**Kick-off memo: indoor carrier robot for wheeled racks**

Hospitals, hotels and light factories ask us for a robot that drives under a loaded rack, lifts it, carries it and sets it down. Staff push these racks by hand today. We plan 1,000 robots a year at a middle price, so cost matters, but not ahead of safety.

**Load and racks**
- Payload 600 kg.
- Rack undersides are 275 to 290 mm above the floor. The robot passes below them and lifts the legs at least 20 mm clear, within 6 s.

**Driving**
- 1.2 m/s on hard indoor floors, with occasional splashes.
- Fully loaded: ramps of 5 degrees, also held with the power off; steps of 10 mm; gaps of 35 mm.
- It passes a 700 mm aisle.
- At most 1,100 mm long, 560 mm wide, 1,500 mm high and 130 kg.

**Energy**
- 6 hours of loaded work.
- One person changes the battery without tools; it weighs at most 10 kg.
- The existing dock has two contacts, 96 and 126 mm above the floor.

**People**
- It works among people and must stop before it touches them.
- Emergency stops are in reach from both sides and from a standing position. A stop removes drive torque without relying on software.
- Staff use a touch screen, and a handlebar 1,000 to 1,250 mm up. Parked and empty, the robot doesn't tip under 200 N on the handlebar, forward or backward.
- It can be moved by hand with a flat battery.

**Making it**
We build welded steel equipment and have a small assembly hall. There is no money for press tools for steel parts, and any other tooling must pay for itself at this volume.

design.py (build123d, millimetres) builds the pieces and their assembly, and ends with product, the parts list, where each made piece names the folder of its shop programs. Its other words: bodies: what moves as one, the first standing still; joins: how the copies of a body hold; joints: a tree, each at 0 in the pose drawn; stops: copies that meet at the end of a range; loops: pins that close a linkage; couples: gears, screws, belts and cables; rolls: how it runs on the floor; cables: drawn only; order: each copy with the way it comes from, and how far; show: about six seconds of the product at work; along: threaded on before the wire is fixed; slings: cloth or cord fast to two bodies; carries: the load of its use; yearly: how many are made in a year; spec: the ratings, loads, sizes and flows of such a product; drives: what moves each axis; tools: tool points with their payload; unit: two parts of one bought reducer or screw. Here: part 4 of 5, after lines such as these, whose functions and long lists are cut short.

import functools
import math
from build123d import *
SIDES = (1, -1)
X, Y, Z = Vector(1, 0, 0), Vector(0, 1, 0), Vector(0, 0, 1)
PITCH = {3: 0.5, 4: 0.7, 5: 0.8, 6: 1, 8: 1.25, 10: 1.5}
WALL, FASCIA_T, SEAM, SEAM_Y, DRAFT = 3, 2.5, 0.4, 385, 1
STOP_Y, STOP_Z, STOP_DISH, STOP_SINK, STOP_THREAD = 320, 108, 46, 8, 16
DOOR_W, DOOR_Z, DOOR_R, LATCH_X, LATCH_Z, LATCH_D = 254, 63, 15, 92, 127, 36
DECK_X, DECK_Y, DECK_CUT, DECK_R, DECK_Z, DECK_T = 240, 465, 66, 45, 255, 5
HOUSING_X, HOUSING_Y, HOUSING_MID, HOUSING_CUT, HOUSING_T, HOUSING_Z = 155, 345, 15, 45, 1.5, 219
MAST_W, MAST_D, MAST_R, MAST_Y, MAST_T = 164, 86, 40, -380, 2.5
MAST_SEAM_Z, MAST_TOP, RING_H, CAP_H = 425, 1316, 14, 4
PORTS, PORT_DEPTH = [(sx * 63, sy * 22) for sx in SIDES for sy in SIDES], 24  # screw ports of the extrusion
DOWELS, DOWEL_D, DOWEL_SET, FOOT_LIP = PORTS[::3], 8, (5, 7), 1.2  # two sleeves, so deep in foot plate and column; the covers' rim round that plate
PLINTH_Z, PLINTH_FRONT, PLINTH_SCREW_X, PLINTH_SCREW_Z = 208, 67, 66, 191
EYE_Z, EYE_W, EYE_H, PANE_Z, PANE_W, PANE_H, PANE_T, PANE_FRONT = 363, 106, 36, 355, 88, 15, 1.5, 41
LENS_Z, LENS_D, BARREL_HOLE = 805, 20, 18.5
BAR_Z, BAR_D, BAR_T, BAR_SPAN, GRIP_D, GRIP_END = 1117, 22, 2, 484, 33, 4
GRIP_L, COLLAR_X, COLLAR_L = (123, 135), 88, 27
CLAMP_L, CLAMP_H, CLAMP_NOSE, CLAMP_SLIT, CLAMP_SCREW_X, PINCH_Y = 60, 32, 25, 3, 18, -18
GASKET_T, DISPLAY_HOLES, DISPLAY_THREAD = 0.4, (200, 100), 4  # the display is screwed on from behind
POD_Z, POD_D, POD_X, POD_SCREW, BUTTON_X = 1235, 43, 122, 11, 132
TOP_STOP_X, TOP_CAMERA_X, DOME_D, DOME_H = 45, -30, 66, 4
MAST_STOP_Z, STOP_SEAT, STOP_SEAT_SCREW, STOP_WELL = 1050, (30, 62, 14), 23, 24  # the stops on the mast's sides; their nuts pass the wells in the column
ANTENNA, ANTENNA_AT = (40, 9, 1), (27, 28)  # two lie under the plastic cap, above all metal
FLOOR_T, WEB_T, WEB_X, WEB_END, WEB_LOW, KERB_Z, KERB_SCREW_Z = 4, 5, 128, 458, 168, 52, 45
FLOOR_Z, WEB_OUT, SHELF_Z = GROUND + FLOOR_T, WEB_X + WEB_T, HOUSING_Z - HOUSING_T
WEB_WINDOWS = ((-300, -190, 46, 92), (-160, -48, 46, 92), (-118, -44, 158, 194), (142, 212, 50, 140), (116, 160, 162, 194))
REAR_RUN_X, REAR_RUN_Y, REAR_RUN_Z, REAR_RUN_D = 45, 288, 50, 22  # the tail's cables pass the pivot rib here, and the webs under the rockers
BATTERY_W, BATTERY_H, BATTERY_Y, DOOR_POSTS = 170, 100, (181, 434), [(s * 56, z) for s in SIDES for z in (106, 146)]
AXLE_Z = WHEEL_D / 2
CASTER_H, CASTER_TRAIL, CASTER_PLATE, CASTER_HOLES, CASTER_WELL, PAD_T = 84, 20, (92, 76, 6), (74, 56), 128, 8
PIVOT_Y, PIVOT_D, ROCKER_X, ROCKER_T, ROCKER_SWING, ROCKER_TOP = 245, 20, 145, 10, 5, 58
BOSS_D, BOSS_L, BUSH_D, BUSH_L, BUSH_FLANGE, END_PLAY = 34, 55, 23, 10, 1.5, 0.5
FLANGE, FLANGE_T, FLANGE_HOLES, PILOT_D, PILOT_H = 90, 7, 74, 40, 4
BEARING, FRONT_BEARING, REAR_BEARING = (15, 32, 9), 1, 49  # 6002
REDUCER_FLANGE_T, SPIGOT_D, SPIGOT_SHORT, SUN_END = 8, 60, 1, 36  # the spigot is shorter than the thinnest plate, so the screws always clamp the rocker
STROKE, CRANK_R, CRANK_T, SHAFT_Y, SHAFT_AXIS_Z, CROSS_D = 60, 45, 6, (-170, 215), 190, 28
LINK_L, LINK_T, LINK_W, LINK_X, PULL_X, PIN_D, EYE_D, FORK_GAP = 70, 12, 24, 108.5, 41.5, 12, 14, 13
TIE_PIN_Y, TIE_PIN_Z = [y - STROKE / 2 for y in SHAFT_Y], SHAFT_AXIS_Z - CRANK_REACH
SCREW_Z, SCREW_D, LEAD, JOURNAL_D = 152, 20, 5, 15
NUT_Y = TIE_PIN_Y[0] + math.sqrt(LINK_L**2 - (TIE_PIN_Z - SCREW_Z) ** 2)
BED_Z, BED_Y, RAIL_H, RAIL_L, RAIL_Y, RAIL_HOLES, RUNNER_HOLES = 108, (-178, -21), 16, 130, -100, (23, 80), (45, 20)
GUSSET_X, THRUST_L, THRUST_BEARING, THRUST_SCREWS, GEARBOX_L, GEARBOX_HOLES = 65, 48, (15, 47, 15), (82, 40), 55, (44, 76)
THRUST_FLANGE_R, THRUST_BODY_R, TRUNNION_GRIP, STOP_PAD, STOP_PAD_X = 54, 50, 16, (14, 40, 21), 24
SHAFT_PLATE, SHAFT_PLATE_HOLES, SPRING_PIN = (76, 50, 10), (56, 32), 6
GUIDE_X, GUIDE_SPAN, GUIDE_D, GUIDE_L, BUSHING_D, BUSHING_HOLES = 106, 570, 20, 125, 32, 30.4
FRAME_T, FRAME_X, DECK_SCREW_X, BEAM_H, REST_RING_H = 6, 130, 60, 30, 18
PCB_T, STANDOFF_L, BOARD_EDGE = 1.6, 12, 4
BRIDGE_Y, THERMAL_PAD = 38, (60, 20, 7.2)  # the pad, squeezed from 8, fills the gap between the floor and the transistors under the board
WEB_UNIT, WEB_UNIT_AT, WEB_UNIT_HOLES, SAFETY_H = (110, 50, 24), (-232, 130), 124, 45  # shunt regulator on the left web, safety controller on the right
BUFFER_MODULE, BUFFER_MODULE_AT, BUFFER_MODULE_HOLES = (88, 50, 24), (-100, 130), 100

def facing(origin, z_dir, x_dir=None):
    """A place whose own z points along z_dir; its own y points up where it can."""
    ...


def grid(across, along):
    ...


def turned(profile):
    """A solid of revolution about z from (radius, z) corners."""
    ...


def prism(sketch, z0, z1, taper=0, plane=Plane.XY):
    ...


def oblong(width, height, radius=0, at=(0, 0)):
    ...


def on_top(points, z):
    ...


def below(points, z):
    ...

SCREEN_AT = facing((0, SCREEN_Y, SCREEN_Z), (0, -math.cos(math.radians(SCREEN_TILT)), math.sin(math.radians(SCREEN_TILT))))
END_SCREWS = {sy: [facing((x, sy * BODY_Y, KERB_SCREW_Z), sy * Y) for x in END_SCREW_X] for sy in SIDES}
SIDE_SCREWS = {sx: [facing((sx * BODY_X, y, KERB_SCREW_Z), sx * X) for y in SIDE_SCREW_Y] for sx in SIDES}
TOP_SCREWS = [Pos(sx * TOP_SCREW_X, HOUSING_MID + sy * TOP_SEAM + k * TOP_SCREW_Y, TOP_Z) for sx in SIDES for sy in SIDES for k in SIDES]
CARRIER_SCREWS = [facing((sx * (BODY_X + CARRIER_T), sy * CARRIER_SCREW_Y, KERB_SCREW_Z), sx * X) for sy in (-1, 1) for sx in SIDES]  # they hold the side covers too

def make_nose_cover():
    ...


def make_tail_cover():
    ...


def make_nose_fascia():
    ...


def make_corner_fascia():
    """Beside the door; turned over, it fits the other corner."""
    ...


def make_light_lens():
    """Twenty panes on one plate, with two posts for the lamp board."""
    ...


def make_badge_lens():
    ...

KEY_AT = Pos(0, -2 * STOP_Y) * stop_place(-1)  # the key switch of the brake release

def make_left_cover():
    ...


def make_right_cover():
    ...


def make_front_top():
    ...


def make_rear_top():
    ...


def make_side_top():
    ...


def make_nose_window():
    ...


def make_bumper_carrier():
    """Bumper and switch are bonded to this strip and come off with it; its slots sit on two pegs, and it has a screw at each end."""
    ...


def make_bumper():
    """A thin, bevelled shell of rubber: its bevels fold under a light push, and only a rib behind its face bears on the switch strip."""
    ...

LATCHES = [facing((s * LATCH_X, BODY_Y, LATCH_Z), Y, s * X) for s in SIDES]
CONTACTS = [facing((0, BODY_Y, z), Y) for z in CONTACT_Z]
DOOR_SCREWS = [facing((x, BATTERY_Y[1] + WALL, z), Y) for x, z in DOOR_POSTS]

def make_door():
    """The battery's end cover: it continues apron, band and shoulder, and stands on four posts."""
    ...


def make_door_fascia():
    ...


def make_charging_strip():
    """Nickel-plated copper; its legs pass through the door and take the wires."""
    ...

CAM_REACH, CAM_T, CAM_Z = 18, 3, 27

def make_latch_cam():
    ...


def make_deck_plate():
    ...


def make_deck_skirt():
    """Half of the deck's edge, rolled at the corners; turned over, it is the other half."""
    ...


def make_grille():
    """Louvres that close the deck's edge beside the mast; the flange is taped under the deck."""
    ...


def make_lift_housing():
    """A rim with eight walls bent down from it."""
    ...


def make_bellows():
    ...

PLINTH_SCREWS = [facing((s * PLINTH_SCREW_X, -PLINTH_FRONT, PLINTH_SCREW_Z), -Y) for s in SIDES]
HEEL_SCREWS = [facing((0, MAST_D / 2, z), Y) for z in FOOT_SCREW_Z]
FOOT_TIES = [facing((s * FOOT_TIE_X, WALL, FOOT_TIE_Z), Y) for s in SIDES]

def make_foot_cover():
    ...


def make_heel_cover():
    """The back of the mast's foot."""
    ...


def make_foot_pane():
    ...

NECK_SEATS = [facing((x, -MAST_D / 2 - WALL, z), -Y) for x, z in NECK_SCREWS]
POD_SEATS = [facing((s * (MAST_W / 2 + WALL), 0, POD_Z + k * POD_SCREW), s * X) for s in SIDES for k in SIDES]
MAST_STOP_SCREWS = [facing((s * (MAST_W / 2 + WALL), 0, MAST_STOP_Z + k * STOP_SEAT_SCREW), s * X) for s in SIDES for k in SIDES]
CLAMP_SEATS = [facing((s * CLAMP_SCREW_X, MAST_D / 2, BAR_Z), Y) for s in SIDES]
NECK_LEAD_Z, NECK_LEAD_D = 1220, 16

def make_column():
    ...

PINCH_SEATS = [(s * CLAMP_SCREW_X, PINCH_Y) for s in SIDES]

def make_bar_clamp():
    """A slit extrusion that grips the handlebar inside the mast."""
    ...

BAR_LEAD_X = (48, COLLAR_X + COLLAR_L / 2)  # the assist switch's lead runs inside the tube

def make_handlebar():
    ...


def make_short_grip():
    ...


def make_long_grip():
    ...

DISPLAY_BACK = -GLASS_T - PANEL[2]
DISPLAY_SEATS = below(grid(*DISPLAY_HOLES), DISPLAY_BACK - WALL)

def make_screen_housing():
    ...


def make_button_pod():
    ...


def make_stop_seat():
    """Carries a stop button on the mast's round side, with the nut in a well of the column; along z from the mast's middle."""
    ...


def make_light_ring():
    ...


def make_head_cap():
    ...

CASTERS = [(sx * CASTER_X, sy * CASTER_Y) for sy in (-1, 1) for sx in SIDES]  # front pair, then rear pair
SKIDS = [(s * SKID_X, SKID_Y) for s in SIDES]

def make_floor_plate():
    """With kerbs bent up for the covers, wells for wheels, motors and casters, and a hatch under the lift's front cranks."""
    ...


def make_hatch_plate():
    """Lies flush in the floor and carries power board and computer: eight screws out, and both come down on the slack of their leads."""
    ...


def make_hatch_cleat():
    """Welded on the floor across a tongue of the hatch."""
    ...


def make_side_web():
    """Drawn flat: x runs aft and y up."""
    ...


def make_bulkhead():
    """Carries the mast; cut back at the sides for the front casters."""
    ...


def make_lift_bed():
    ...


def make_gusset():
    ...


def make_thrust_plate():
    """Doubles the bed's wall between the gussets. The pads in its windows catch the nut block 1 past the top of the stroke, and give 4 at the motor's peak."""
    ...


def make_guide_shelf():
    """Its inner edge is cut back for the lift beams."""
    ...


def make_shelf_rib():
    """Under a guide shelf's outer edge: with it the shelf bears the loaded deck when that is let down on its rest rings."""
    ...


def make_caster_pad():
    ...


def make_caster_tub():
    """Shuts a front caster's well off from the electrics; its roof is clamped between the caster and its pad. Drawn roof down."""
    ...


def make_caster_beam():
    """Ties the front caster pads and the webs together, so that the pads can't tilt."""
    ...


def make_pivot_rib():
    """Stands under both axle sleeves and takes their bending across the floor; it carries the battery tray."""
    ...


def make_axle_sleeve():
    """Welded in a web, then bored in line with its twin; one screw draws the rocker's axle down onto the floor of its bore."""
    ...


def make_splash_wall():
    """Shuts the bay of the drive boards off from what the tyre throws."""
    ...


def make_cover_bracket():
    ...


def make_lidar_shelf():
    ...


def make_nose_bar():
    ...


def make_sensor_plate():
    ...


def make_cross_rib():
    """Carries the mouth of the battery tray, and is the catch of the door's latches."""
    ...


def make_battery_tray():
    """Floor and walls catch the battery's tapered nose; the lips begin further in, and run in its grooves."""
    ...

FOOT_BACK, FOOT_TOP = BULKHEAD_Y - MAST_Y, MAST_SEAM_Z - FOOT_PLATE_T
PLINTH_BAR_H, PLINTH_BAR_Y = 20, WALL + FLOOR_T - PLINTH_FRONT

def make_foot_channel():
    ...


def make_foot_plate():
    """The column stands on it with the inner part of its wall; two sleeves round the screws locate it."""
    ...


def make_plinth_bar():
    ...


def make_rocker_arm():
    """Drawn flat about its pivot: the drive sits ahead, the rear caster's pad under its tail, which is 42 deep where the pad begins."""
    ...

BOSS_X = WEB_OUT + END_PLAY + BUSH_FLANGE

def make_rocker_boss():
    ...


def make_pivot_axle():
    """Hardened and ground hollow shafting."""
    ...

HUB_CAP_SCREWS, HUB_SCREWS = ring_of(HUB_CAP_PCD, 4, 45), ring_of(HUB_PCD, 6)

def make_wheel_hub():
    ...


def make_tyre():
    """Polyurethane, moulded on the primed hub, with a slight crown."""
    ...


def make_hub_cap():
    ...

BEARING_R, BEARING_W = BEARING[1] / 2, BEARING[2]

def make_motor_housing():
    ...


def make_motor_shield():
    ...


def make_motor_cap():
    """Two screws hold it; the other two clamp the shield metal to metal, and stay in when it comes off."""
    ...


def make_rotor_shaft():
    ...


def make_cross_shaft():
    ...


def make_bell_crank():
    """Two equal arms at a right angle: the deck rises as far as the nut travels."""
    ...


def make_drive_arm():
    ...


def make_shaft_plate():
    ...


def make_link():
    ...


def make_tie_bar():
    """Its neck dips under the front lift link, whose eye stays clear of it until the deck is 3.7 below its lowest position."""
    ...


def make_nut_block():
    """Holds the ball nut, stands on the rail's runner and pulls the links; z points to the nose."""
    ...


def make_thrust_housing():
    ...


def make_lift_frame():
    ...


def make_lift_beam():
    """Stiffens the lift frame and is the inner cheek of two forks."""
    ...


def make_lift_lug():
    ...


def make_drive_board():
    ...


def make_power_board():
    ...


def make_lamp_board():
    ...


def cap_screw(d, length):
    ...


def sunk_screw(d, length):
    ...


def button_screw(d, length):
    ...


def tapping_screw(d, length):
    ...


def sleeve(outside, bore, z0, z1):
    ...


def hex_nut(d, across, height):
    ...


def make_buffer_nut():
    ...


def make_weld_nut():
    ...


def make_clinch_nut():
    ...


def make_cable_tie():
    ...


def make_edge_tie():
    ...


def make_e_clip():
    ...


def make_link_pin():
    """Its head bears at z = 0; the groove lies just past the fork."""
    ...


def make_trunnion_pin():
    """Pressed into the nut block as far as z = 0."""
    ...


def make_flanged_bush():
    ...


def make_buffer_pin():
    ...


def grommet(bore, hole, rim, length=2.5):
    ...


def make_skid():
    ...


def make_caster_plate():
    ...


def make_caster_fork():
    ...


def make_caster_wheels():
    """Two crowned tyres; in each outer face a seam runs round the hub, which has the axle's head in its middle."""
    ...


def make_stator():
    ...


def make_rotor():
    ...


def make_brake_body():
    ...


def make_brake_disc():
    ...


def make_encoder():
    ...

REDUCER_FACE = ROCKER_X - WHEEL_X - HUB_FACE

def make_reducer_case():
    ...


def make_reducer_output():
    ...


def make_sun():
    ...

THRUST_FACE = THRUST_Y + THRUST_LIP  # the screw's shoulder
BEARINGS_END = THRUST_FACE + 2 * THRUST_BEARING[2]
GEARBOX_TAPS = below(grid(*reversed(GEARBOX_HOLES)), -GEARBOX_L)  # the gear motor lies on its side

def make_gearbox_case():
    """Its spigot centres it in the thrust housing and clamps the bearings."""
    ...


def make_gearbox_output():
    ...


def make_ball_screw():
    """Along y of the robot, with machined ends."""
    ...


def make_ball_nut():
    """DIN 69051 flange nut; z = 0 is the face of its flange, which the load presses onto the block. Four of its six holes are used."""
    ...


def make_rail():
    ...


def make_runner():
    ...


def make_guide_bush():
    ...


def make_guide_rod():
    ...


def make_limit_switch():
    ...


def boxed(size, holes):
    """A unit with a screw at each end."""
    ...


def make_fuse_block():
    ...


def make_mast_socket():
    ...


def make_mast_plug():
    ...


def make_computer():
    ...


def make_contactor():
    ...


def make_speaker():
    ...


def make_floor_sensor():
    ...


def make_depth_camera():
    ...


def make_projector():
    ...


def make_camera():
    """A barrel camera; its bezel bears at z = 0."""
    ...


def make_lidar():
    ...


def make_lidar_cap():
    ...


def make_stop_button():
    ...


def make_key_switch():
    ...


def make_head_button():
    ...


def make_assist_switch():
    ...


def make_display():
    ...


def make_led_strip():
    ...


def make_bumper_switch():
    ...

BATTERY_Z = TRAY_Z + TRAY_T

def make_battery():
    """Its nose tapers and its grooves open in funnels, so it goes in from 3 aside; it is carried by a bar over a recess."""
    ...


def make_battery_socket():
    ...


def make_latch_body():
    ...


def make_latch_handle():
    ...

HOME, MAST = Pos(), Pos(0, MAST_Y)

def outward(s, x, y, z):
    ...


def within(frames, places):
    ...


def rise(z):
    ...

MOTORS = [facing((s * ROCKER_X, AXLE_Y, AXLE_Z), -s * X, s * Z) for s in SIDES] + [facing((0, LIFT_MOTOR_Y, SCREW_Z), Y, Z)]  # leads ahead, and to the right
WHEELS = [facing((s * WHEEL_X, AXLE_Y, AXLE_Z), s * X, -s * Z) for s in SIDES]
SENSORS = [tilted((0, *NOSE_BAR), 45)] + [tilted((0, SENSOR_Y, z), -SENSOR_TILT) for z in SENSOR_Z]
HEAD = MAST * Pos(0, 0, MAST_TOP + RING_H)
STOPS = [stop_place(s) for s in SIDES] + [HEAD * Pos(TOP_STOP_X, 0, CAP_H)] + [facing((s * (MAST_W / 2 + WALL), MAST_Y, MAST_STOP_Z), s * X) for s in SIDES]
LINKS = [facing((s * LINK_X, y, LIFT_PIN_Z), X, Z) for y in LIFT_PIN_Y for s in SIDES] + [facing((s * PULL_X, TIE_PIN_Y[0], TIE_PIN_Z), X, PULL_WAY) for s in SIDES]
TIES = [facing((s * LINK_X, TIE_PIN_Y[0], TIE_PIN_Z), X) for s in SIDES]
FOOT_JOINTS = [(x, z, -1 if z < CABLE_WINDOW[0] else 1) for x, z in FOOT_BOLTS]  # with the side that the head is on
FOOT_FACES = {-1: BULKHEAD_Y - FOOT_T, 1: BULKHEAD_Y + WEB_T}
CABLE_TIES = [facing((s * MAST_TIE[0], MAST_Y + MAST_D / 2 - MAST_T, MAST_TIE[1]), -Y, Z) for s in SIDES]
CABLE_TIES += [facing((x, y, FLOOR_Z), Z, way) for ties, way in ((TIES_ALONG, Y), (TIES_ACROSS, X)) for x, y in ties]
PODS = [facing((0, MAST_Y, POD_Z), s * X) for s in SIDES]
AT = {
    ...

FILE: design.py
    "Side top": [HOME, Pos(0, 2 * HOUSING_MID) * Rot(0, 0, 180)],
    "Bumper": [HOME, Rot(0, 0, 180)],
    "Bumper switch": [HOME, Rot(0, 0, 180)],
    "Bumper carrier": [HOME, Rot(0, 0, 180)],
    "Carrier screw": CARRIER_SCREWS,
    "Cover screw": END_SCREWS[-1] + END_SCREWS[1] + SIDE_SCREWS[1] + SIDE_SCREWS[-1] + TOP_SCREWS + within([MAST], PLINTH_SCREWS),
    "Stop button": STOPS,
    "Stop nut": within(STOPS, rise(-WALL - 4)),
    "Key switch": [KEY_AT],
    "Key nut": within([KEY_AT], rise(-WALL - 4)),
    "Door screw": DOOR_SCREWS,
    "Charging strip": CONTACTS,
    "Latch body": LATCHES,
    "Latch handle": LATCHES,
    "Latch nut": within(LATCHES, rise(-FASCIA_T - WALL - 5)),
    "Latch cam": within(LATCHES, rise(-CAM_Z - CAM_T)),
    "Cam screw": within(LATCHES, below([(0, 0)], -CAM_Z - CAM_T)),
    **{name: [MAST] for name in ("Foot channel", "Column", "Foot cover", "Heel cover")},
    "Foot plate": within([MAST], rise(FOOT_TOP)),
    "Plinth bar": [MAST * facing((0, PLINTH_BAR_Y, PLINTH_SCREW_Z), -Y)],
    "Sensor plate": SENSORS[1:],
    "Foot bolt": [facing((x, FOOT_FACES[side], z), side * Y) for x, z, side in FOOT_JOINTS],
    "Weld nut": [facing((x, FOOT_FACES[-side], z), -side * Y) for x, z, side in FOOT_JOINTS] + within(on_top(SKIDS, FLOOR_Z), [Rot(0, 0, 30)]),
    "Column screw": within([MAST], below(PORTS, FOOT_TOP)),
    "Dowel sleeve": within([MAST], on_top(DOWELS, MAST_SEAM_Z)),
    "Heel screw": within([MAST], HEEL_SCREWS),
    "Tie screw": within([MAST], FOOT_TIES),
    "Foot pane": [MAST * facing((0, -PANE_FRONT, PANE_Z), -Y)],
    "Camera": [MAST * facing((0, -MAST_D / 2, LENS_Z), -Y), HEAD * Pos(TOP_CAMERA_X, 0, CAP_H + DOME_H)],
    "Bar clamp": within([MAST], rise(BAR_Z)),
    "Handlebar": within([MAST], rise(BAR_Z)),
    "Clamp screw": within([MAST], CLAMP_SEATS),
    "Pinch screw": within([MAST], on_top(PINCH_SEATS, BAR_Z + CLAMP_H / 2)),
    "Assist switch": [outward(1, COLLAR_X, MAST_Y, BAR_Z)],
    "Short grip": [outward(1, BAR_SPAN / 2 - GRIP_L[0], MAST_Y, BAR_Z)],
    "Long grip": [outward(-1, BAR_SPAN / 2 - GRIP_L[1], MAST_Y, BAR_Z)],
    "Screen housing": [SCREEN_AT],
    "Display": [SCREEN_AT],
    "Display screw": within([SCREEN_AT], DISPLAY_SEATS),
    "Button pod": PODS,
    "Stop seat": [facing((0, MAST_Y, MAST_STOP_Z), s * X) for s in SIDES],

    "Head screw": within([MAST], NECK_SEATS + POD_SEATS + MAST_STOP_SCREWS),
    "Head button": within(PODS[:1], rise(POD_X)),
    "Power button": within(PODS[1:], rise(POD_X)),
    "Grommet": within(PODS, rise(MAST_W / 2)) + below([(BAR_LEAD_X[0], MAST_Y)], BAR_Z - BAR_D / 2),
    "Web grommet": [facing((s * WEB_OUT, REAR_RUN_Y, REAR_RUN_Z), s * X) for s in SIDES],
    "Display grommet": [MAST * facing((0, -MAST_D / 2, NECK_LEAD_Z), -Y)],
    "Cable tie": CABLE_TIES,
    "Edge tie": [facing((s * (WEB_X + WEB_T / 2), WEB_WINDOWS[1][1], AXLE_Z), -Y, X) for s in SIDES],  # they take the pull of the wheel cables' bows
    "Light ring": within([MAST], rise(MAST_TOP)),
    "LED strip": within([MAST], rise(MAST_TOP)),
    "Head cap": [HEAD],
    "Antenna": within([HEAD], below([(ANTENNA_AT[0], s * ANTENNA_AT[1]) for s in SIDES], CAP_H - WALL)),
    "Cap screw": within([HEAD], on_top(PORTS, CAP_H)),
}


def placed(name, piece):
    return [place * piece for place in AT[name]]


if __name__ == "__main__":
    assembly = Compound(children=[
        *placed("Floor plate", make_floor_plate()),  # Floor plate
        *placed("Hatch plate", make_hatch_plate()),  # Hatch plate
        *placed("Hatch cleat", make_hatch_cleat()),  # Hatch cleat
        *placed("Side web", make_side_web()),  # Side web
        *placed("Bulkhead", make_bulkhead()),  # Bulkhead
        *placed("Lift bed", make_lift_bed()),  # Lift bed
        *placed("Gusset", make_gusset()),  # Gusset
        *placed("Thrust plate", make_thrust_plate()),  # Thrust plate
        *placed("Cross rib", make_cross_rib()),  # Cross rib
        *placed("Pivot rib", make_pivot_rib()),  # Pivot rib
        *placed("Axle sleeve", make_axle_sleeve()),  # Axle sleeve
        *placed("Caster beam", make_caster_beam()),  # Caster beam
        *placed("Splash wall", make_splash_wall()),  # Splash wall
        *placed("Battery tray", make_battery_tray()),  # Battery tray
        *placed("Nose bar", make_nose_bar()),  # Nose bar
        *placed("Guide shelf", make_guide_shelf()),  # Guide shelf
        *placed("Shelf rib", make_shelf_rib()),  # Shelf rib
        *placed("Caster pad", make_caster_pad()),  # Caster pad
        *placed("Caster tub", make_caster_tub()),  # Caster tub
        *placed("Cover bracket", make_cover_bracket()),  # Cover bracket
        *placed("Lidar shelf", make_lidar_shelf()),  # Lidar shelf
        *placed("Pivot axle", make_pivot_axle()),  # Pivot axle
        *placed("Rocker arm", make_rocker_arm()),  # Rocker arm
        *placed("Rocker boss", make_rocker_boss()),  # Rocker boss
        *placed("Motor housing", make_motor_housing()),  # Motor housing
        *placed("Rotor shaft", make_rotor_shaft()),  # Rotor shaft
        *placed("Motor shield", make_motor_shield()),  # Motor shield
        *placed("Motor cap", make_motor_cap()),  # Motor cap
        *placed("Wheel hub", make_wheel_hub()),  # Wheel hub
        *placed("Tyre", make_tyre()),  # Tyre
        *placed("Hub cap", make_hub_cap()),  # Hub cap
        *placed("Thrust housing", make_thrust_housing()),  # Thrust housing
        *placed("Nut block", make_nut_block()),  # Nut block
        *placed("Cross shaft", make_cross_shaft()),  # Cross shaft
        *placed("Bell crank", make_bell_crank()),  # Bell crank
        *placed("Drive arm", make_drive_arm()),  # Drive arm
        *placed("Shaft plate", make_shaft_plate()),  # Shaft plate
        *placed("Link", make_link()),  # Link
        *placed("Tie bar", make_tie_bar()),  # Tie bar
        *placed("Lift frame", make_lift_frame()),  # Lift frame
        *placed("Lift beam", make_lift_beam()),  # Lift beam
        *placed("Lift lug", make_lift_lug()),  # Lift lug
        *placed("Deck plate", make_deck_plate()),  # Deck plate
        *placed("Deck skirt", make_deck_skirt()),  # Deck skirt
        *placed("Grille", make_grille()),  # Grille
        *placed("Lift housing", make_lift_housing()),  # Lift housing
        *placed("Nose cover", make_nose_cover()),  # Nose cover
        *placed("Tail cover", make_tail_cover()),  # Tail cover
        *placed("Left cover", make_left_cover()),  # Left cover
        *placed("Right cover", make_right_cover()),  # Right cover
        *placed("Nose fascia", make_nose_fascia()),  # Nose fascia
        *placed("Corner fascia", make_corner_fascia()),  # Corner fascia
        *placed("Light lens", make_light_lens()),  # Light lens
        *placed("Badge lens", make_badge_lens()),  # Badge lens
        *placed("Front top", make_front_top()),  # Front top
        *placed("Rear top", make_rear_top()),  # Rear top
        *placed("Side top", make_side_top()),  # Side top
        *placed("Nose window", make_nose_window()),  # Nose window
        *placed("Bumper", make_bumper()),  # Bumper
        *placed("Bumper carrier", make_bumper_carrier()),  # Bumper carrier
        *placed("Door", make_door()),  # Door
        *placed("Door fascia", make_door_fascia()),  # Door fascia
        *placed("Charging strip", make_charging_strip()),  # Charging strip
        *placed("Latch cam", make_latch_cam()),  # Latch cam
        *placed("Foot channel", make_foot_channel()),  # Foot channel
        *placed("Foot plate", make_foot_plate()),  # Foot plate
        *placed("Plinth bar", make_plinth_bar()),  # Plinth bar
        *placed("Sensor plate", make_sensor_plate()),  # Sensor plate
        *placed("Column", make_column()),  # Column
        *placed("Foot cover", make_foot_cover()),  # Foot cover
        *placed("Heel cover", make_heel_cover()),  # Heel cover
        *placed("Foot pane", make_foot_pane()),  # Foot pane
        *placed("Bar clamp", make_bar_clamp()),  # Bar clamp
        *placed("Handlebar", make_handlebar()),  # Handlebar
        *placed("Short grip", make_short_grip()),  # Short grip
        *placed("Long grip", make_long_grip()),  # Long grip
        *placed("Screen housing", make_screen_housing()),  # Screen housing
        *placed("Button pod", make_button_pod()),  # Button pod
        *placed("Stop seat", make_stop_seat()),  # Stop seat
        *placed("Light ring", make_light_ring()),  # Light ring
        *placed("Head cap", make_head_cap()),  # Head cap
        *placed("Drive board", make_drive_board()),  # Drive board
        *placed("Power board", make_power_board()),  # Power board
        *placed("Lamp board", make_lamp_board()),  # Lamp board
        *placed("Standoff", sleeve(4.2, 3, 0, STANDOFF_L)),  # Standoff
        *placed("Board screw", cap_screw(3, 8)),  # Board screw
        *placed("Thermal pad", prism(oblong(*THERMAL_PAD[:2]), 0, THERMAL_PAD[2])),  # Thermal pad
        *placed("Computer", make_computer()),  # Computer
        *placed("Contactor", make_contactor()),  # Contactor
        *placed("Fuse block", make_fuse_block()),  # Fuse block
        *placed("Shunt regulator", boxed(WEB_UNIT, WEB_UNIT_HOLES)),  # Shunt regulator
        *placed("Safety controller", boxed((*WEB_UNIT[:2], SAFETY_H), WEB_UNIT_HOLES)),  # Safety controller
        *placed("Buffer module", boxed(BUFFER_MODULE, BUFFER_MODULE_HOLES)),  # Buffer module
        *placed("Mast socket", make_mast_socket()),  # Mast socket
        *placed("Mast plug", make_mast_plug()),  # Mast plug
        *placed("Speaker", make_speaker()),  # Speaker
        *placed("Unit screw", cap_screw(4, 8)),  # Unit screw
        *placed("Hatch screw", sunk_screw(4, 10)),  # Hatch screw
        *placed("Web screw", cap_screw(4, 8)),  # Web screw
        *placed("Floor sensor", make_floor_sensor()),  # Floor sensor
        *placed("Floor sensor screw", cap_screw(4, 8)),  # Floor sensor screw
        *placed("Skid", make_skid()),  # Skid
        *placed("Battery socket", make_battery_socket()),  # Battery socket
        *placed("Clinch nut", make_clinch_nut()),  # Clinch nut
        *placed("Socket screw", cap_screw(4, 8)),  # Socket screw
        *placed("Lidar", make_lidar()),  # Lidar
        *placed("Lidar cap", make_lidar_cap()),  # Lidar cap
        *placed("Depth camera", make_depth_camera()),  # Depth camera
        *placed("Projector", make_projector()),  # Projector
        *placed("Limit switch", make_limit_switch()),  # Limit switch
        *placed("Sensor screw", cap_screw(3, 6)),  # Sensor screw
        *placed("Axle washer", sleeve(30, 8.4, 0, 3)),  # Axle washer
        *placed("Axle screw", cap_screw(8, 100)),  # Axle screw
        *placed("Buffer pin", make_buffer_pin()),  # Buffer pin
        *placed("Buffer nut", make_buffer_nut()),  # Buffer nut
        *placed("Rocker bush", make_flanged_bush()),  # Rocker bush
        *placed("Caster plate", make_caster_plate()),  # Caster plate
        *placed("Caster fork", make_caster_fork()),  # Caster fork
        *placed("Caster wheels", make_caster_wheels()),  # Caster wheels
        *placed("Caster screw", cap_screw(8, 14)),  # Caster screw
        *placed("Stator", make_stator()),  # Stator
        *placed("Rotor", make_rotor()),  # Rotor
        *placed("Brake body", make_brake_body()),  # Brake body
        *placed("Brake disc", make_brake_disc()),  # Brake disc
        *placed("Encoder", make_encoder()),  # Encoder
        *placed("Motor bearing inner", sleeve(20.4, BEARING[0], 0, BEARING_W)),  # Motor bearing inner
        *placed("Motor bearing outer", sleeve(BEARING[1], 20.6, 0, BEARING_W)),  # Motor bearing outer
        *placed("Encoder magnet", turned([(0, 0), (3, 0), (3, 3), (0, 3)])),  # Encoder magnet
        *placed("Brake screw", cap_screw(3, 30)),  # Brake screw
        *placed("Shield screw", cap_screw(4, 16)),  # Shield screw
        *placed("Drive screw", cap_screw(6, 25)),  # Drive screw
        *placed("Reducer case", make_reducer_case()),  # Reducer case
        *placed("Reducer output", make_reducer_output()),  # Reducer output
        *placed("Reducer sun", make_sun()),  # Reducer sun
        *placed("Hub screw", cap_screw(6, 16)),  # Hub screw
        *placed("Hub cap screw", button_screw(4, 10)),  # Hub cap screw
        *placed("Gearbox case", make_gearbox_case()),  # Gearbox case
        *placed("Gearbox output", make_gearbox_output()),  # Gearbox output
        *placed("Gearbox sun", make_sun()),  # Gearbox sun
        *placed("Lift motor screw", cap_screw(6, 14)),  # Lift motor screw
        *placed("Thrust bearing inner", sleeve(28, JOURNAL_D, 0, THRUST_BEARING[2])),  # Thrust bearing inner
        *placed("Thrust bearing outer", sleeve(THRUST_BEARING[1], 28.2, 0, THRUST_BEARING[2])),  # Thrust bearing outer
        *placed("Lock nut", hex_nut(JOURNAL_D, 22, 8)),  # Lock nut
        *placed("Gearbox screw", sunk_screw(5, 60)),  # Gearbox screw
        *placed("Thrust screw", cap_screw(6, 20)),  # Thrust screw
        *placed("Ball screw", make_ball_screw()),  # Ball screw
        *placed("Ball nut", make_ball_nut()),  # Ball nut
        *placed("Ball nut screw", cap_screw(5, 20)),  # Ball nut screw
        *placed("Trunnion pin", make_trunnion_pin()),  # Trunnion pin
        *placed("Trunnion clip", make_e_clip()),  # Trunnion clip
        *placed("Stop pad", prism(oblong(*STOP_PAD[:2], 2), 0, STOP_PAD[2])),  # Stop pad
        *placed("Runner screw", cap_screw(4, 60)),  # Runner screw
        *placed("Rail", make_rail()),  # Rail
        *placed("Runner", make_runner()),  # Runner
        *placed("Rail screw", cap_screw(5, 12)),  # Rail screw
        *placed("Shaft bush", make_flanged_bush()),  # Shaft bush
        *placed("Shaft plate screw", cap_screw(5, 16)),  # Shaft plate screw
        *placed("Spring pin", sleeve(SPRING_PIN + 0.08, 3.6, -15.5, 0.5)),  # Spring pin
        *placed("Link bush", sleeve(EYE_D + 0.05, PIN_D + 0.02, -LINK_T / 2, LINK_T / 2)),  # Link bush
        *placed("Link pin", make_link_pin()),  # Link pin
        *placed("Pin clip", make_e_clip()),  # Pin clip
        *placed("Guide bush", make_guide_bush()),  # Guide bush
        *placed("Bushing screw", cap_screw(5, 8)),  # Bushing screw
        *placed("Guide rod", make_guide_rod()),  # Guide rod
        *placed("Rest ring", sleeve(32, GUIDE_D - 0.3, -REST_RING_H, 0)),  # Rest ring
        *placed("Guide rod screw", sunk_screw(8, 20)),  # Guide rod screw
        *placed("Deck screw", sunk_screw(5, 10)),  # Deck screw
        *placed("Housing screw", button_screw(4, 6)),  # Housing screw
        *placed("Bellows", make_bellows()),  # Bellows
        *placed("Battery", make_battery()),  # Battery
        *placed("Lamp screw", tapping_screw(2.9, 9.5)),  # Lamp screw
        *placed("Badge lamp", prism(oblong(26, 36, 2), 0, 5)),  # Badge lamp
        *placed("Bumper switch", make_bumper_switch()),  # Bumper switch
        *placed("Carrier screw", button_screw(4, 10)),  # Carrier screw
        *placed("Cover screw", sunk_screw(4, 8)),  # Cover screw
        *placed("Stop button", make_stop_button()),  # Stop button
        *placed("Stop nut", hex_nut(STOP_THREAD, 20, 4)),  # Stop nut
        *placed("Key switch", make_key_switch()),  # Key switch
        *placed("Key nut", hex_nut(STOP_THREAD, 20, 4)),  # Key nut
        *placed("Door screw", cap_screw(4, 10)),  # Door screw
        *placed("Latch body", make_latch_body()),  # Latch body
        *placed("Latch handle", make_latch_handle()),  # Latch handle
        *placed("Latch nut", hex_nut(LATCH_D, 42, 5)),  # Latch nut
        *placed("Cam screw", button_screw(4, 10)),  # Cam screw
        *placed("Foot bolt", cap_screw(8, 16)),  # Foot bolt
        *placed("Weld nut", make_weld_nut()),  # Weld nut
        *placed("Column screw", cap_screw(6, 30)),  # Column screw
        *placed("Dowel sleeve", sleeve(DOWEL_D + 0.08, 6.5, -DOWEL_SET[0], DOWEL_SET[1])),  # Dowel sleeve
        *placed("Heel screw", sunk_screw(4, 12)),  # Heel screw
        *placed("Tie screw", tapping_screw(3.5, 13)),  # Tie screw
        *placed("Camera", make_camera()),  # Camera
        *placed("Clamp screw", button_screw(6, 16)),  # Clamp screw
        *placed("Pinch screw", cap_screw(6, 30)),  # Pinch screw
        *placed("Assist switch", make_assist_switch()),  # Assist switch
        *placed("Display", make_display()),  # Display
        *placed("Display screw", cap_screw(3, 6)),  # Display screw
        *placed("Head screw", tapping_screw(4.2, 13)),  # Head screw
        *placed("Head button", make_head_button()),  # Head button
        *placed("Power button", make_head_button()),  # Power button
        *placed("LED strip", make_led_strip()),  # LED strip
        *placed("Antenna", prism(oblong(*ANTENNA[:2], 1), 0, ANTENNA[2])),  # Antenna
        *placed("Cap screw", sunk_screw(6, 30)),  # Cap screw
        *placed("Cable tie", make_cable_tie()),  # Cable tie
        *placed("Edge tie", make_edge_tie()),  # Edge tie
        *placed("Grommet", grommet(4.1, 6, 9)),  # Grommet
        *placed("Web grommet", grommet(18, REAR_RUN_D, 25, WEB_T)),  # Web grommet
        *placed("Display grommet", grommet(12, NECK_LEAD_D, 18.5)),  # Display grommet
    ])


# ================================================================ The product

GREY, DARK, BLACK, LIT, WINDOW = "#4a4d4f plastic", "#2c2e2f plastic", "#171818 plastic", "#b8e6fa plastic", "#08090a plastic"
GREY_PAINT, FRAME_PAINT, ZINC = "#4e5153 paint", "#2b2c2e paint", "zinc steel"
WHEEL_RATIO, LIFT_RATIO = 16, 7
MOTOR = "frameless brushless motor 76 x 26, 24 V 400 W, 1.5 N m rated, 3.3 N m peak, 2500 rpm"
BRAKE = "spring-applied brake 24 V 8 W, 3.6 N m"
REDUCER = "planetary wheel reducer 16:1, size 90, sealed output bearings for 8 kN"
GEARBOX = "planetary gearbox 7:1, size 90, hollow output"
BALL_SCREW = "ball screw 20 x 5 with flange nut and machined ends"
THRUST = "angular contact bearing 15TAC47, 15 x 47 x 15"
RAIL = "miniature linear rail MGW15 x 130, tapped from below, with runner"
BUSH = "PTFE-lined flanged bush 20 x 23 x 11.5"
CASTER = "twin-wheel swivel caster 63 mm, polyurethane, 250 kg"
LIDAR = "2D safety lidar 24 V 4 W, Ethernet, with 16 field sets, 4 field-select inputs and a pair of protective-field outputs"
LATCH = "flush quarter-turn latch 45 mm with pull ring and detent"
MAST_CONNECTOR = "keyed, latching 40-way connector with crimp contacts, 3 A each, shielded pairs and 2 coaxial contacts"


def made(folder, material, finish):
    return {"folder": folder, "material": material, "finish": finish}


def unit(name, grams, finish, material, threads=()):
    return {"bought": name, "grams": grams, "finish": finish, "material": material, **({"threads": list(threads)} if threads else {})}


def patched(screw, **words):
    """Bought with a dry patch of nylon on its thread, which holds it without preload."""
    return {"bought": f"{screw} with nylon lock patch DIN 267-28", **words}


def thread(place, d, length, male=False, pitch=None):
    return {"male": male, "d": d, "pitch": pitch or PITCH[d], "from": list(place.position), "to": list((place * Pos(0, 0, -length)).position)}


def tapped(places, d, depth):
    return [thread(place, d, depth) for place in places]


PIECES = {
    "Floor plate": made("floor_plate", "mild steel S235", FRAME_PAINT),
    "Hatch plate": made("hatch_plate", "mild steel S235", FRAME_PAINT),
    "Hatch cleat": made("hatch_cleat", "mild steel S235", FRAME_PAINT),
    "Side web": made("side_web", "structural steel S355", FRAME_PAINT),
    "Bulkhead": made("bulkhead", "mild steel S235", FRAME_PAINT),
    "Lift bed": made("lift_bed", "mild steel S235", FRAME_PAINT),
    "Gusset": made("gusset", "mild steel S235", FRAME_PAINT),
    "Thrust plate": made("thrust_plate", "structural steel S355", FRAME_PAINT),
    "Cross rib": made("cross_rib", "mild steel S235", FRAME_PAINT),
    "Pivot rib": made("pivot_rib", "structural steel S355", FRAME_PAINT),
    "Axle sleeve": made("axle_sleeve", "structural steel S355", FRAME_PAINT),
    "Caster beam": made("caster_beam", "mild steel S235", FRAME_PAINT),
    "Splash wall": made("splash_wall", "mild steel S235", FRAME_PAINT),
    "Battery tray": made("battery_tray", "mild steel S235", FRAME_PAINT),
    "Nose bar": made("nose_bar", "mild steel S235", FRAME_PAINT),
    "Guide shelf": made("guide_shelf", "mild steel S235", FRAME_PAINT),
    "Shelf rib": made("shelf_rib", "mild steel S235", FRAME_PAINT),
    "Caster pad": made("caster_pad", "mild steel S235", FRAME_PAINT),
    "Caster tub": made("caster_tub", "steel DC01", ZINC),
    "Cover bracket": made("cover_bracket", "mild steel S235", FRAME_PAINT),
    "Lidar shelf": made("lidar_shelf", "mild steel S235", FRAME_PAINT),
    "Pivot axle": made("pivot_axle", "hardened shaft steel", "steel"),
    "Rocker arm": made("rocker_arm", "structural steel S355", FRAME_PAINT),
    "Rocker boss": made("rocker_boss", "structural steel S355", FRAME_PAINT),
    "Motor housing": made("motor_housing", "aluminium A380", "aluminium"),
    "Rotor shaft": made("rotor_shaft", "steel C45", "steel"),
    "Motor shield": made("motor_shield", "aluminium A380", "aluminium"),
    "Motor cap": made("motor_cap", "PA6-GF30", BLACK),
    "Wheel hub": made("wheel_hub", "aluminium A380", "aluminium"),
    "Tyre": made("tyre", "TPU", "#2a2b2c plastic"),
    "Hub cap": made("hub_cap", "PC-ABS", "#8d9194 plastic"),
    "Thrust housing": made("thrust_housing", "aluminium 6061-T6", "aluminium"),
    "Nut block": made("nut_block", "aluminium 7075-T6", "aluminium"),
    "Cross shaft": made("cross_shaft", "structural steel S355", ZINC),
    "Bell crank": made("bell_crank", "structural steel S355", ZINC),
    "Drive arm": made("drive_arm", "structural steel S355", ZINC),
    "Shaft plate": made("shaft_plate", "mild steel S235", ZINC),
    "Link": made("link", "structural steel S355", ZINC),
    "Tie bar": made("tie_bar", "structural steel S355", ZINC),
    "Lift frame": made("lift_frame", "structural steel S355", FRAME_PAINT),
    "Lift beam": made("lift_beam", "structural steel S355", FRAME_PAINT),
    "Lift lug": made("lift_lug", "structural steel S355", FRAME_PAINT),
    "Deck plate": made("deck_plate", "structural steel S355", GREY_PAINT),
    "Deck skirt": made("deck_skirt", "structural steel S355", GREY_PAINT),
    "Grille": made("grille", "PC-ABS", BLACK),
    "Lift housing": made("lift_housing", "steel DC01", "#383b3b paint"),
    "Nose cover": made("nose_cover", "PC-ABS", GREY),
    "Tail cover": made("tail_cover", "PC-ABS", GREY),
    "Left cover": made("left_cover", "PC-ABS", GREY),
    "Right cover": made("right_cover", "PC-ABS", GREY),
    "Nose fascia": made("nose_fascia", "PC-ABS", BLACK),
    "Corner fascia": made("corner_fascia", "PC-ABS", BLACK),
    "Light lens": made("light_lens", "PC", LIT),
    "Badge lens": made("badge_lens", "PC", LIT),
    "Front top": made("front_top", "PC-ABS", DARK),
    "Rear top": made("rear_top", "PC-ABS", DARK),
    "Side top": made("side_top", "PC-ABS", DARK),
    "Nose window": made("nose_window", "PC", WINDOW),
    "Bumper": made("bumper", "rubber EPDM", "#323435 rubber"),
    "Bumper carrier": made("bumper_carrier", "steel DC01", FRAME_PAINT),
    "Door": made("door", "PC-ABS", GREY),
    "Door fascia": made("door_fascia", "PC-ABS", BLACK),
    "Charging strip": made("charging_strip", "copper", "chrome"),
    "Latch cam": made("latch_cam", "mild steel S235", ZINC),
    "Foot channel": made("foot_channel", "structural steel S355", FRAME_PAINT),
    "Foot plate": made("foot_plate", "structural steel S355", FRAME_PAINT),
    "Plinth bar": made("plinth_bar", "mild steel S235", FRAME_PAINT),
    "Sensor plate": made("sensor_plate", "mild steel S235", FRAME_PAINT),
    "Column": made("column", "aluminium 6063-T6", GREY_PAINT),
    "Foot cover": made("foot_cover", "PC-ABS", GREY),
    "Heel cover": made("heel_cover", "PC-ABS", GREY),
    "Foot pane": made("foot_pane", "acrylic", WINDOW),
    "Bar clamp": made("bar_clamp", "aluminium 6063-T6", "aluminium"),
    "Handlebar": made("handlebar", "mild steel S235", FRAME_PAINT),
    "Short grip": made("short_grip", "rubber EPDM", "#26282a rubber"),
    "Long grip": made("long_grip", "rubber EPDM", "#26282a rubber"),
    "Screen housing": made("screen_housing", "PC-ABS", DARK),
    "Button pod": made("button_pod", "PC-ABS", GREY),
    "Stop seat": made("stop_seat", "PC-ABS", GREY),
    "Light ring": made("light_ring", "PC", LIT),
    "Head cap": made("head_cap", "PC-ABS", DARK),
    "Drive board": made("drive_board", "FR4", "green plastic"),
    "Power board": made("power_board", "FR4", "green plastic"),
    "Lamp board": made("lamp_board", "FR4", "white plastic"),
    "Standoff": {"bought": "STANDOFF M3x12"},
    "Board screw": {"bought": "ISO4762 M3x8"},
    "Thermal pad": unit("soft thermal pad 60 x 20 x 8, 5 W/mK, insulating, adhesive on one side", 28, "#8a8fa0 rubber", "silicone rubber"),
    "Computer": unit("navigation computer 24 V 25 W, fanless, with Ethernet, USB, CAN and Wi-Fi on two antenna sockets", 620, "blackened steel", "aluminium"),
    "Contactor": unit("DC contactor 100 A with mirror contact, coil 24 V 2 W", 190, BLACK, "PBT"),
    "Fuse block": unit("fuse block 100 A with minus bar and five ways: 40, 40, 15, 30 and 2 A", 210, BLACK, "PBT"),
    "Shunt regulator": unit("shunt regulator 30 V 40 A with its braking resistor, 1.5 kJ a stop", 330, "aluminium", "aluminium"),
    "Safety controller": unit("two-channel safety controller 24 V 3 W, PL d: 20 inputs, 2 inputs for 8k2 strips, speed and direction monitor for 2 sin/cos encoders, 8 field-select outputs, 2 safe outputs of 2 A with a feed each, CAN", 330, "#e0b010 plastic", "PC"),
    "Buffer module": unit("DC buffer module 24 V 1 A with its own cell, 5 Wh", 180, DARK, "ABS"),
    "Mast socket": unit(MAST_CONNECTOR, 30, BLACK, "PBT"),
    "Mast plug": unit(MAST_CONNECTOR, 30, BLACK, "PBT"),
    "Speaker": unit("boxed speaker 10 W 4 ohm, splash-proof", 70, BLACK, "ABS"),
    "Unit screw": patched("ISO4762 M4x8"),
    "Hatch screw": {"bought": "ISO10642 M4x10", "finish": "blackened steel"},
    "Web screw": patched("ISO4762 M4x8"),
    "Floor sensor": unit("optical floor sensor 5 V 0.5 W", 20, DARK, "ABS"),
    "Floor sensor screw": patched("ISO4762 M4x8"),
    "Skid": unit("rest button 15 x 10, M8", 15, "blackened steel", "steel", [thread(HOME, 8, 11, male=True)]),
    "Battery socket": unit("floating blind-mate battery socket 2 x 120 A with 2 pins of 10 A and 4 signal pins", 70, BLACK, "PBT"),
    "Clinch nut": {"bought": "CLINCH M4"},
    "Socket screw": patched("ISO4762 M4x8"),
    "Lidar": unit(LIDAR, 170, "#9a9c9e paint", "aluminium"),
    "Lidar cap": unit(LIDAR, 6, WINDOW, "PC"),
    "Depth camera": unit("depth camera 5 V 2.5 W, USB", 60, BLACK, "aluminium"),
    "Projector": unit("floor line projector 12 V 3 W", 45, BLACK, "aluminium"),
    "Limit switch": unit("inductive limit switch 24 V, normally closed, side-sensing, 3 mm range", 12, "#e0a010 plastic", "PBT"),
    "Sensor screw": patched("ISO4762 M3x6"),
    "Axle washer": unit("end washer 8.4 x 30 x 3", 15, ZINC, "steel"),
    "Axle screw": {"bought": "ISO4762 M8x100"},
    "Buffer pin": unit("urethane-sleeved stop pin 20 x 24, M8", 32, "#c8962a plastic", "steel", [thread(HOME, 8, 16, male=True)]),
    "Buffer nut": {"bought": "ISO7040 M8"},
    "Rocker bush": unit(BUSH, 12, "bronze", "bronze"),
    "Caster plate": unit(CASTER, 380, "blackened steel", "steel"),
    "Caster fork": unit(CASTER, 290, "blackened steel", "steel"),
    "Caster wheels": unit(CASTER, 420, "#2f3132 plastic", "polyurethane"),
    "Caster screw": patched("ISO4762 M8x14"),
    "Stator": unit(MOTOR, 560, "copper", "steel"),
    "Rotor": unit(MOTOR, 240, "steel", "steel"),
    "Brake body": unit(BRAKE, 290, "steel", "steel"),
    "Brake disc": unit(BRAKE, 40, "steel", "steel"),
    "Encoder": unit("magnetic encoder 15 bit, 3.3 V 0.1 W, with an independent PL d sin/cos channel, on an aluminium base", 25, "aluminium", "aluminium"),
    "Motor bearing inner": {"bought": "BEARING 6002"},
    "Motor bearing outer": {"bought": "BEARING 6002"},
    "Encoder magnet": {"bought": "MAGNET 6x3"},
    "Brake screw": {"bought": "ISO4762 M3x30"},
    "Shield screw": patched("ISO4762 M4x16"),
    "Drive screw": {"bought": "ISO4762 M6x25"},
    "Reducer case": unit(REDUCER, 1650, "steel", "steel", tapped(on_top(grid(FLANGE_HOLES, FLANGE_HOLES), -ROCKER_T), 6, REDUCER_FLANGE_T)),
    "Reducer output": unit(REDUCER, 800, "steel", "steel", tapped(below(HUB_SCREWS, REDUCER_FACE), 6, 13)),
    "Reducer sun": unit(REDUCER, 50, "steel", "steel"),
    "Hub screw": {"bought": "ISO4762 M6x16"},
    "Hub cap screw": patched("ISO7380 M4x10", finish="blackened steel"),
    "Gearbox case": unit(GEARBOX, 1600, "steel", "steel", tapped(on_top(grid(FLANGE_HOLES, FLANGE_HOLES), 0), 6, REDUCER_FLANGE_T) + tapped(GEARBOX_TAPS, 5, 14)),
    "Gearbox output": unit(GEARBOX, 230, "steel", "steel"),
    "Gearbox sun": unit(GEARBOX, 50, "steel", "steel"),
    "Lift motor screw": {"bought": "ISO4762 M6x14"},
    "Thrust bearing inner": unit(THRUST, 50, "steel", "steel"),
    "Thrust bearing outer": unit(THRUST, 90, "steel", "steel"),
    "Lock nut": unit("self-locking bearing nut M15 x 1", 20, "steel", "steel", [thread(Pos(0, 0, 8), JOURNAL_D, 8, pitch=1)]),
    "Gearbox screw": {"bought": "ISO10642 M5x60", "finish": "blackened steel"},
    "Thrust screw": {"bought": "ISO4762 M6x20"},
    "Ball screw": unit(BALL_SCREW, 425, "steel", "steel", [thread(Pos(0, 0, BEARINGS_END + 10), JOURNAL_D, 11, male=True, pitch=1)]),
    "Ball nut": unit(BALL_SCREW, 330, "steel", "steel"),

    "Ball nut screw": {"bought": "ISO4762 M5x20"},
    "Trunnion pin": unit("hardened press-in pivot pin 12 x 33, grooved for a clip", 28, "steel", "steel"),
    "Trunnion clip": {"bought": "DIN6799 9"},
    "Stop pad": unit("urethane buffer pad 14 x 40 x 21, 95 Shore A", 14, "#c8962a rubber", "polyurethane"),
    "Runner screw": {"bought": "ISO4762 M4x60"},
    "Rail": unit(RAIL, 370, "steel", "steel", tapped(on_top(grid(*RAIL_HOLES), 9.5), 5, 9.5)),
    "Runner": unit(RAIL, 130, "steel", "steel", tapped(on_top(grid(*RUNNER_HOLES), RAIL_H), 4, 4.2)),
    "Rail screw": patched("ISO4762 M5x12"),
    "Shaft bush": unit(BUSH, 12, "bronze", "bronze"),
    "Shaft plate screw": {"bought": "ISO4762 M5x16"},
    "Spring pin": unit("spring pin ISO 8752 6 x 16", 2, "blackened steel", "steel"),
    "Link bush": unit("PTFE-lined bush 12 x 14 x 12", 4, "bronze", "bronze"),
    "Link pin": unit("hardened clevis pin 12 x 30, grooved for a clip", 31, "steel", "steel"),
    "Pin clip": {"bought": "DIN6799 9"},
    "Guide bush": unit("oil-free bronze guide bush 20 x 32 x 42 with square flange", 210, "bronze", "bronze"),
    "Bushing screw": patched("ISO4762 M5x8"),
    "Guide rod": unit("hardened linear shaft 20 h6 x 125, tapped M8", 300, "chrome", "steel", tapped([HOME], 8, 20)),
    "Rest ring": unit("urethane buffer ring 19.5 x 32 x 18, 95 Shore A", 11, "#c8962a rubber", "urethane rubber"),
    "Guide rod screw": patched("ISO10642 M8x20", finish="blackened steel"),
    "Deck screw": {"bought": "ISO10642 M5x10", "finish": GREY_PAINT},
    "Housing screw": patched("ISO7380 M4x6", finish="blackened steel"),
    "Bellows": unit("pleated lift bellows of coated fabric, with hook-and-loop cuffs", 160, "black fabric", "fabric"),
    "Battery": unit("LiFePO4 battery pack 25.6 V 30 Ah, 60 A and 90 A for 10 s, with 100 A fuse, fused 10 A outlet, protection board, thermistors, charge switch, wake input and CAN", 7200, "#30507a paint", "aluminium", tapped([facing((x, BATTERY_Y[1], z), Y) for x, z in DOOR_POSTS], 4, 10)),
    "Lamp screw": {"bought": "TAPPING 2.9x9.5"},
    "Badge lamp": unit("LED backlight module 12 V 0.3 W", 5, "white plastic", "PC"),
    "Bumper switch": unit("safety ribbon switch 24 V with end resistor", 35, "yellow rubber", "rubber"),
    "Carrier screw": patched("ISO7380 M4x10", finish="blackened steel"),
    "Cover screw": patched("ISO10642 M4x8", finish=GREY_PAINT),
    "Stop button": unit("emergency stop button 16 mm, 2 NC contacts 24 V 3 A", 22, "#c8323a plastic", "PC", [thread(HOME, STOP_THREAD, 30, male=True, pitch=1)]),
    "Stop nut": unit("panel nut M16 x 1", 2, BLACK, "PA6", [thread(Pos(0, 0, 4), STOP_THREAD, 4, pitch=1)]),
    "Key switch": unit("key switch 16 mm, 2 NO and 1 NC contacts 24 V 3 A, key trapped when turned", 25, BLACK, "PA6", [thread(HOME, STOP_THREAD, 30, male=True, pitch=1)]),
    "Key nut": unit("panel nut M16 x 1", 2, BLACK, "PA6", [thread(Pos(0, 0, 4), STOP_THREAD, 4, pitch=1)]),
    "Door screw": patched("ISO4762 M4x10"),
    "Latch body": unit(LATCH, 22, DARK, "PA6", [thread(HOME, LATCH_D, 18, male=True, pitch=1.5)]),
    "Latch handle": unit(LATCH, 14, DARK, "PA6", tapped(below([(0, 0)], 0.1 - CAM_Z - CAM_T), 4, 11.9)),
    "Latch nut": unit("panel nut M36 x 1.5", 4, BLACK, "PA6", [thread(Pos(0, 0, 5), LATCH_D, 5, pitch=1.5)]),
    "Cam screw": patched("ISO7380 M4x10", finish="blackened steel"),
    "Foot bolt": {"bought": "ISO4762 M8x16"},
    "Weld nut": unit("weld nut DIN 929 M8, unplated", 5, "steel", "steel", [thread(Pos(0, 0, 6.5), 8, 7.4)]),
    "Column screw": {"bought": "ISO4762 M6x30"},
    "Dowel sleeve": unit("light spring pin ISO 13337 8 x 12", 1.5, "blackened steel", "steel"),
    "Heel screw": patched("ISO10642 M4x12", finish=GREY_PAINT),
    "Tie screw": {"bought": "TAPPING 3.5x13"},
    "Camera": unit("barrel camera 18 mm, 5 V 1 W, USB", 14, WINDOW, "PC"),
    "Clamp screw": patched("ISO7380 M6x16", finish="blackened steel"),
    "Pinch screw": {"bought": "ISO4762 M6x30"},
    "Assist switch": unit("handlebar switch 24 V 3 A with three-contact thumb key, spring-centred rocker and clamp collar for 22 mm", 40, BLACK, "PA6"),
    "Display": unit("10.1 inch touch display 12 V 6 W with cover glass and gasket", 430, "#3a3a3a plastic", "glass", tapped(below(grid(*DISPLAY_HOLES), DISPLAY_BACK), 3, DISPLAY_THREAD)),
    "Display screw": patched("ISO4762 M3x6"),
    "Head screw": {"bought": "TAPPING 4.2x13"},
    "Head button": unit("lit push button 40 mm, 24 V, 2 contacts", 28, "#3f7fd0 plastic", "PC"),
    "Power button": unit("lit push button 40 mm, 24 V, dark grey", 28, GREY, "PC"),
    "LED strip": unit("LED strip 12 V 3 W", 10, "white plastic", "PET"),
    "Antenna": unit("adhesive Wi-Fi antenna 2.4 and 5 GHz, 40 x 9, with coaxial lead", 2, BLACK, "PET"),
    "Cap screw": patched("ISO10642 M6x30", finish="blackened steel"),
    "Cable tie": unit("cable tie 4.8 on an adhesive base 19 x 19", 2, BLACK, "PA6"),
    "Edge tie": unit("cable tie 4.8 with a steel-toothed clip for edges of 3 to 6", 3, BLACK, "PA6"),
    "Grommet": unit("push-in cable grommet, bore 4, for a hole of 6", 0.2, "black rubber", "rubber"),
    "Web grommet": unit("push-in cable grommet, bore 18, for a hole of 22", 1, "black rubber", "rubber"),
    "Display grommet": unit("push-in cable grommet, bore 12, for a hole of 16", 0.5, "black rubber", "rubber"),
}


def some(name, *numbers):
    return [f"{name}-{n}" for n in numbers]


def every(*names):
    return [f"{name}-{n + 1}" for name in names for n in range(len(AT[name]))]


def share(k, of, *names):
    """The k-th of so many equal shares of each piece's copies."""
    return [copy for name in names for size in [len(AT[name]) // of] for copy in every(name)[k * size:(k + 1) * size]]


def join(kind, these, those):
    """Joins copy to copy in turn; a shorter list is dealt out evenly over the longer."""
    count = max(len(these), len(those))
    return [[these[k * len(these) // count], those[k * len(those) // count], kind] for k in range(count)]


# ---- Bodies and joints

HANDS = ("left", "right")
CASTER_NAMES = [f"{end} {hand}" for end in ("front", "rear") for hand in HANDS]
MOTOR_CASE = ("Motor housing", "Stator", "Motor bearing outer", "Motor shield", "Brake body", "Encoder", "Brake screw", "Motor cap", "Shield screw")
MOTOR_ROTOR = ("Rotor shaft", "Rotor", "Motor bearing inner", "Brake disc", "Encoder magnet")
BODIES = {"chassis": ["Floor plate-1"]}
JOINTS, LOOPS = [], []


def hinge(name, on, copies, at, axis=X, **words):
    BODIES[name] = copies
    JOINTS.append({"name": name, "type": "hinge", "on": on, "moves": name, "at": list(at), "axis": list(axis), **words})


def slide(name, moves, copies, at, axis, **words):
    BODIES[moves] = copies
    JOINTS.append({"name": name, "type": "slide", "on": "chassis", "moves": moves, "at": list(at), "axis": list(axis), **words})


def loop(a, b, at):
    LOOPS.append({"between": [a, b], "at": list(at), "axis": list(X)})


slide("lift", "deck", every("Deck plate", "Deck skirt", "Grille", "Deck screw", "Lift frame", "Lift beam", "Lift lug", "Guide rod", "Rest ring", "Guide rod screw") + some("Link pin", 11, 12, 13, 14)
      + some("Pin clip", 11, 12, 13, 14), (0, HOUSING_MID, DECK_Z), Z, range=[0, STROKE])
for k, (hand, s) in enumerate(zip(HANDS, SIDES)):
    hinge(f"{hand} rocker", "chassis", share(k, 2, "Rocker arm", "Rocker boss", "Rocker bush", "Reducer case", "Drive screw") + share(k, 3, *MOTOR_CASE)
          + share(2 + k, 4, "Caster pad", "Caster plate", "Caster screw"), (s * (BOSS_X + BOSS_L / 2), PIVOT_Y, AXLE_Z), range=[-ROCKER_SWING, ROCKER_SWING], holds_by="load")  # the floor sets it, through wheel and caster
    hinge(f"{hand} wheel", f"{hand} rocker", share(k, 2, "Reducer output", "Wheel hub", "Tyre", "Hub screw", "Hub cap", "Hub cap screw"), WHEELS[k].position)
    hinge(f"{hand} rotor", f"{hand} rocker", share(k, 3, *MOTOR_ROTOR) + share(k, 2, "Reducer sun"), MOTORS[k].position)
for k, name in enumerate(CASTER_NAMES):
    hinge(f"{name} swivel", "chassis" if k < 2 else f"{HANDS[k - 2]} rocker", share(k, 4, "Caster fork"), (*CASTERS[k], CASTER_H - 10), Z)
    hinge(f"{name} caster", f"{name} swivel", share(k, 4, "Caster wheels"), AT["Caster wheels"][k].position)
hinge("front crank", "chassis", share(0, 2, "Cross shaft", "Bell crank") + every("Drive arm") + some("Link pin", 1, 2, 3, 4, 9, 10) + some("Pin clip", 1, 2, 3, 4, 9, 10), (0, SHAFT_Y[0], SHAFT_AXIS_Z))
hinge("rear crank", "chassis", share(1, 2, "Cross shaft", "Bell crank") + some("Link pin", 5, 6, 7, 8) + some("Pin clip", 5, 6, 7, 8), (0, SHAFT_Y[1], SHAFT_AXIS_Z))
slide("nut", "carriage", every("Ball nut", "Nut block", "Ball nut screw", "Trunnion pin", "Trunnion clip", "Runner", "Runner screw"), (0, NUT_Y, SCREW_Z), Y, range=[0, STROKE])
hinge("screw", "chassis", every("Ball screw", "Thrust bearing inner", "Lock nut", "Gearbox output"), (0, THRUST_FACE, SCREW_Z), Y)
hinge("lift rotor", "chassis", share(2, 3, *MOTOR_ROTOR) + every("Gearbox sun"), MOTORS[2].position, Y)
for k, name in enumerate(CASTER_NAMES):
    hinge(f"{name} link", f"{name.split()[0]} crank", share(k, 6, "Link") + share(k, 8, "Link bush"), LINKS[k].position)
    loop(f"{name} link", "deck", (LINKS[k] * Pos(LINK_L, 0)).position)
for k, hand in enumerate(HANDS):
    hinge(f"{hand} pull link", "front crank", share(4 + k, 6, "Link") + share(4 + k, 8, "Link bush"), LINKS[4 + k].position)
    loop(f"{hand} pull link", "carriage", (LINKS[4 + k] * Pos(LINK_L, 0)).position)
    hinge(f"{hand} tie", "front crank", share(k, 2, "Tie bar") + share(6 + k, 8, "Link bush"), TIES[k].position)
    loop(f"{hand} tie", "rear crank", (SIDES[k] * LINK_X, TIE_PIN_Y[1], TIE_PIN_Z))
slide("battery", "battery", every("Battery", "Door", "Door fascia", "Door screw", "Charging strip", "Latch body", "Latch nut"), (0, BATTERY_Y[1], BATTERY_Z), Y,
      range=[0, 300], comes_out=True, after={"left latch": 90, "right latch": 90}, holds_by=["Latch cam-1", "Cross rib-1"])
for k, (hand, s) in enumerate(zip(HANDS, SIDES)):
    hinge(f"{hand} latch", "battery", share(k, 2, "Latch handle", "Latch cam", "Cam screw"), LATCHES[k].position, s * Y, range=[0, 90], holds_by=share(k, 2, "Latch body", "Latch handle"))

# ---- Joins: the welds are MIG fillets, made in a jig before coating; the nuts are projection-welded.
# Screws with a short grip or a head on plastic are bought with a lock patch; on plastic they are driven to 0.1 N m a mm of their diameter. The other screws in metal go in with medium threadlocker.

WEBS = every("Side web")
JOINS = [
    *join("weld", WEBS + every("Bulkhead", "Lift bed", "Cross rib", "Pivot rib", "Splash wall", "Hatch cleat"), ["Floor plate-1"]),
    *[[web, member, "weld"] for web in WEBS for member in every("Bulkhead", "Lift bed", "Cross rib", "Pivot rib", "Caster beam", "Nose bar", "Guide shelf", "Shelf rib")],
    *join("weld", every("Shelf rib"), every("Guide shelf")),
    *join("weld", every("Gusset"), ["Lift bed-1"]),
    *join("weld", every("Gusset"), ["Thrust plate-1"]),
    *join("weld", every("Weld nut"), every("Bulkhead", "Foot channel", "Floor plate")),
    *join("weld", every("Cross rib", "Pivot rib"), ["Battery tray-1"]),
    *join("weld", every("Axle sleeve"), WEBS),
    *join("weld", every("Axle sleeve"), ["Pivot rib-1"]),
    *join("weld", every("Splash wall"), WEBS),
    *join("weld", some("Caster pad", 1, 2), WEBS),
    *join("weld", some("Caster pad", 1, 2), ["Caster beam-1"]),
    *join("weld", every("Cover bracket"), WEBS),
    *join("weld", every("Lidar shelf"), WEBS),
    *join("weld", every("Rocker boss"), every("Rocker arm")),
    *join("weld", some("Caster pad", 3, 4), every("Rocker arm")),
    *join("weld", every("Bell crank"), every("Cross shaft")),
    *join("weld", every("Drive arm"), ["Cross shaft-1"]),
    *join("weld", every("Lift beam", "Lift lug"), ["Lift frame-1"]),
    *join("weld", every("Deck skirt"), ["Deck plate-1"]),
    *join("weld", every("Foot plate", "Plinth bar", "Sensor plate"), ["Foot channel-1"]),
    *join("press", every("Standoff"), ["Floor plate-1"] * 3 + ["Hatch plate-1"]),
    *join("press", every("Dowel sleeve"), ["Foot plate-1"]),
    *join("press", every("Dowel sleeve"), ["Column-1"]),
    *join("press", every("Clinch nut"), ["Battery tray-1"]),
    *join("press", every("Spring pin"), every("Shaft plate")),
    *join("press", every("Spring pin"), WEBS * 2),
    *join("press", every("Rest ring"), every("Guide rod")),
    *join("press", every("Rocker bush"), every("Rocker boss")),
    *join("press", every("Shaft bush"), every("Shaft plate")),
    *join("press", every("Link bush"), every("Link", "Tie bar")),
    *join("press", every("Motor bearing inner"), every("Rotor shaft")),
    *join("press", every("Grommet"), ["Column-1", "Column-1", "Handlebar-1"]),
    *join("press", every("Web grommet"), WEBS),
    *join("press", every("Display grommet"), ["Column-1"]),
    *join("press", every("Trunnion pin"), ["Nut block-1"]),
    *join("snap", every("Mast plug"), every("Mast socket")),
    *join("clamp", every("Bar clamp", "Assist switch"), ["Handlebar-1"]),
    *join("clamp", every("Edge tie"), WEBS),
    *join("overmould", every("Tyre"), every("Wheel hub")),
    *join("glue", every("Stator"), every("Motor housing")),
    *join("glue", every("Rotor"), every("Rotor shaft")),
    *join("glue", every("Brake disc"), every("Rotor shaft")),  # retaining compound; the flats carry the torque
    *join("glue", every("Reducer sun", "Gearbox sun"), every("Rotor shaft")),
    *join("glue", every("Encoder magnet"), every("Rotor shaft")),
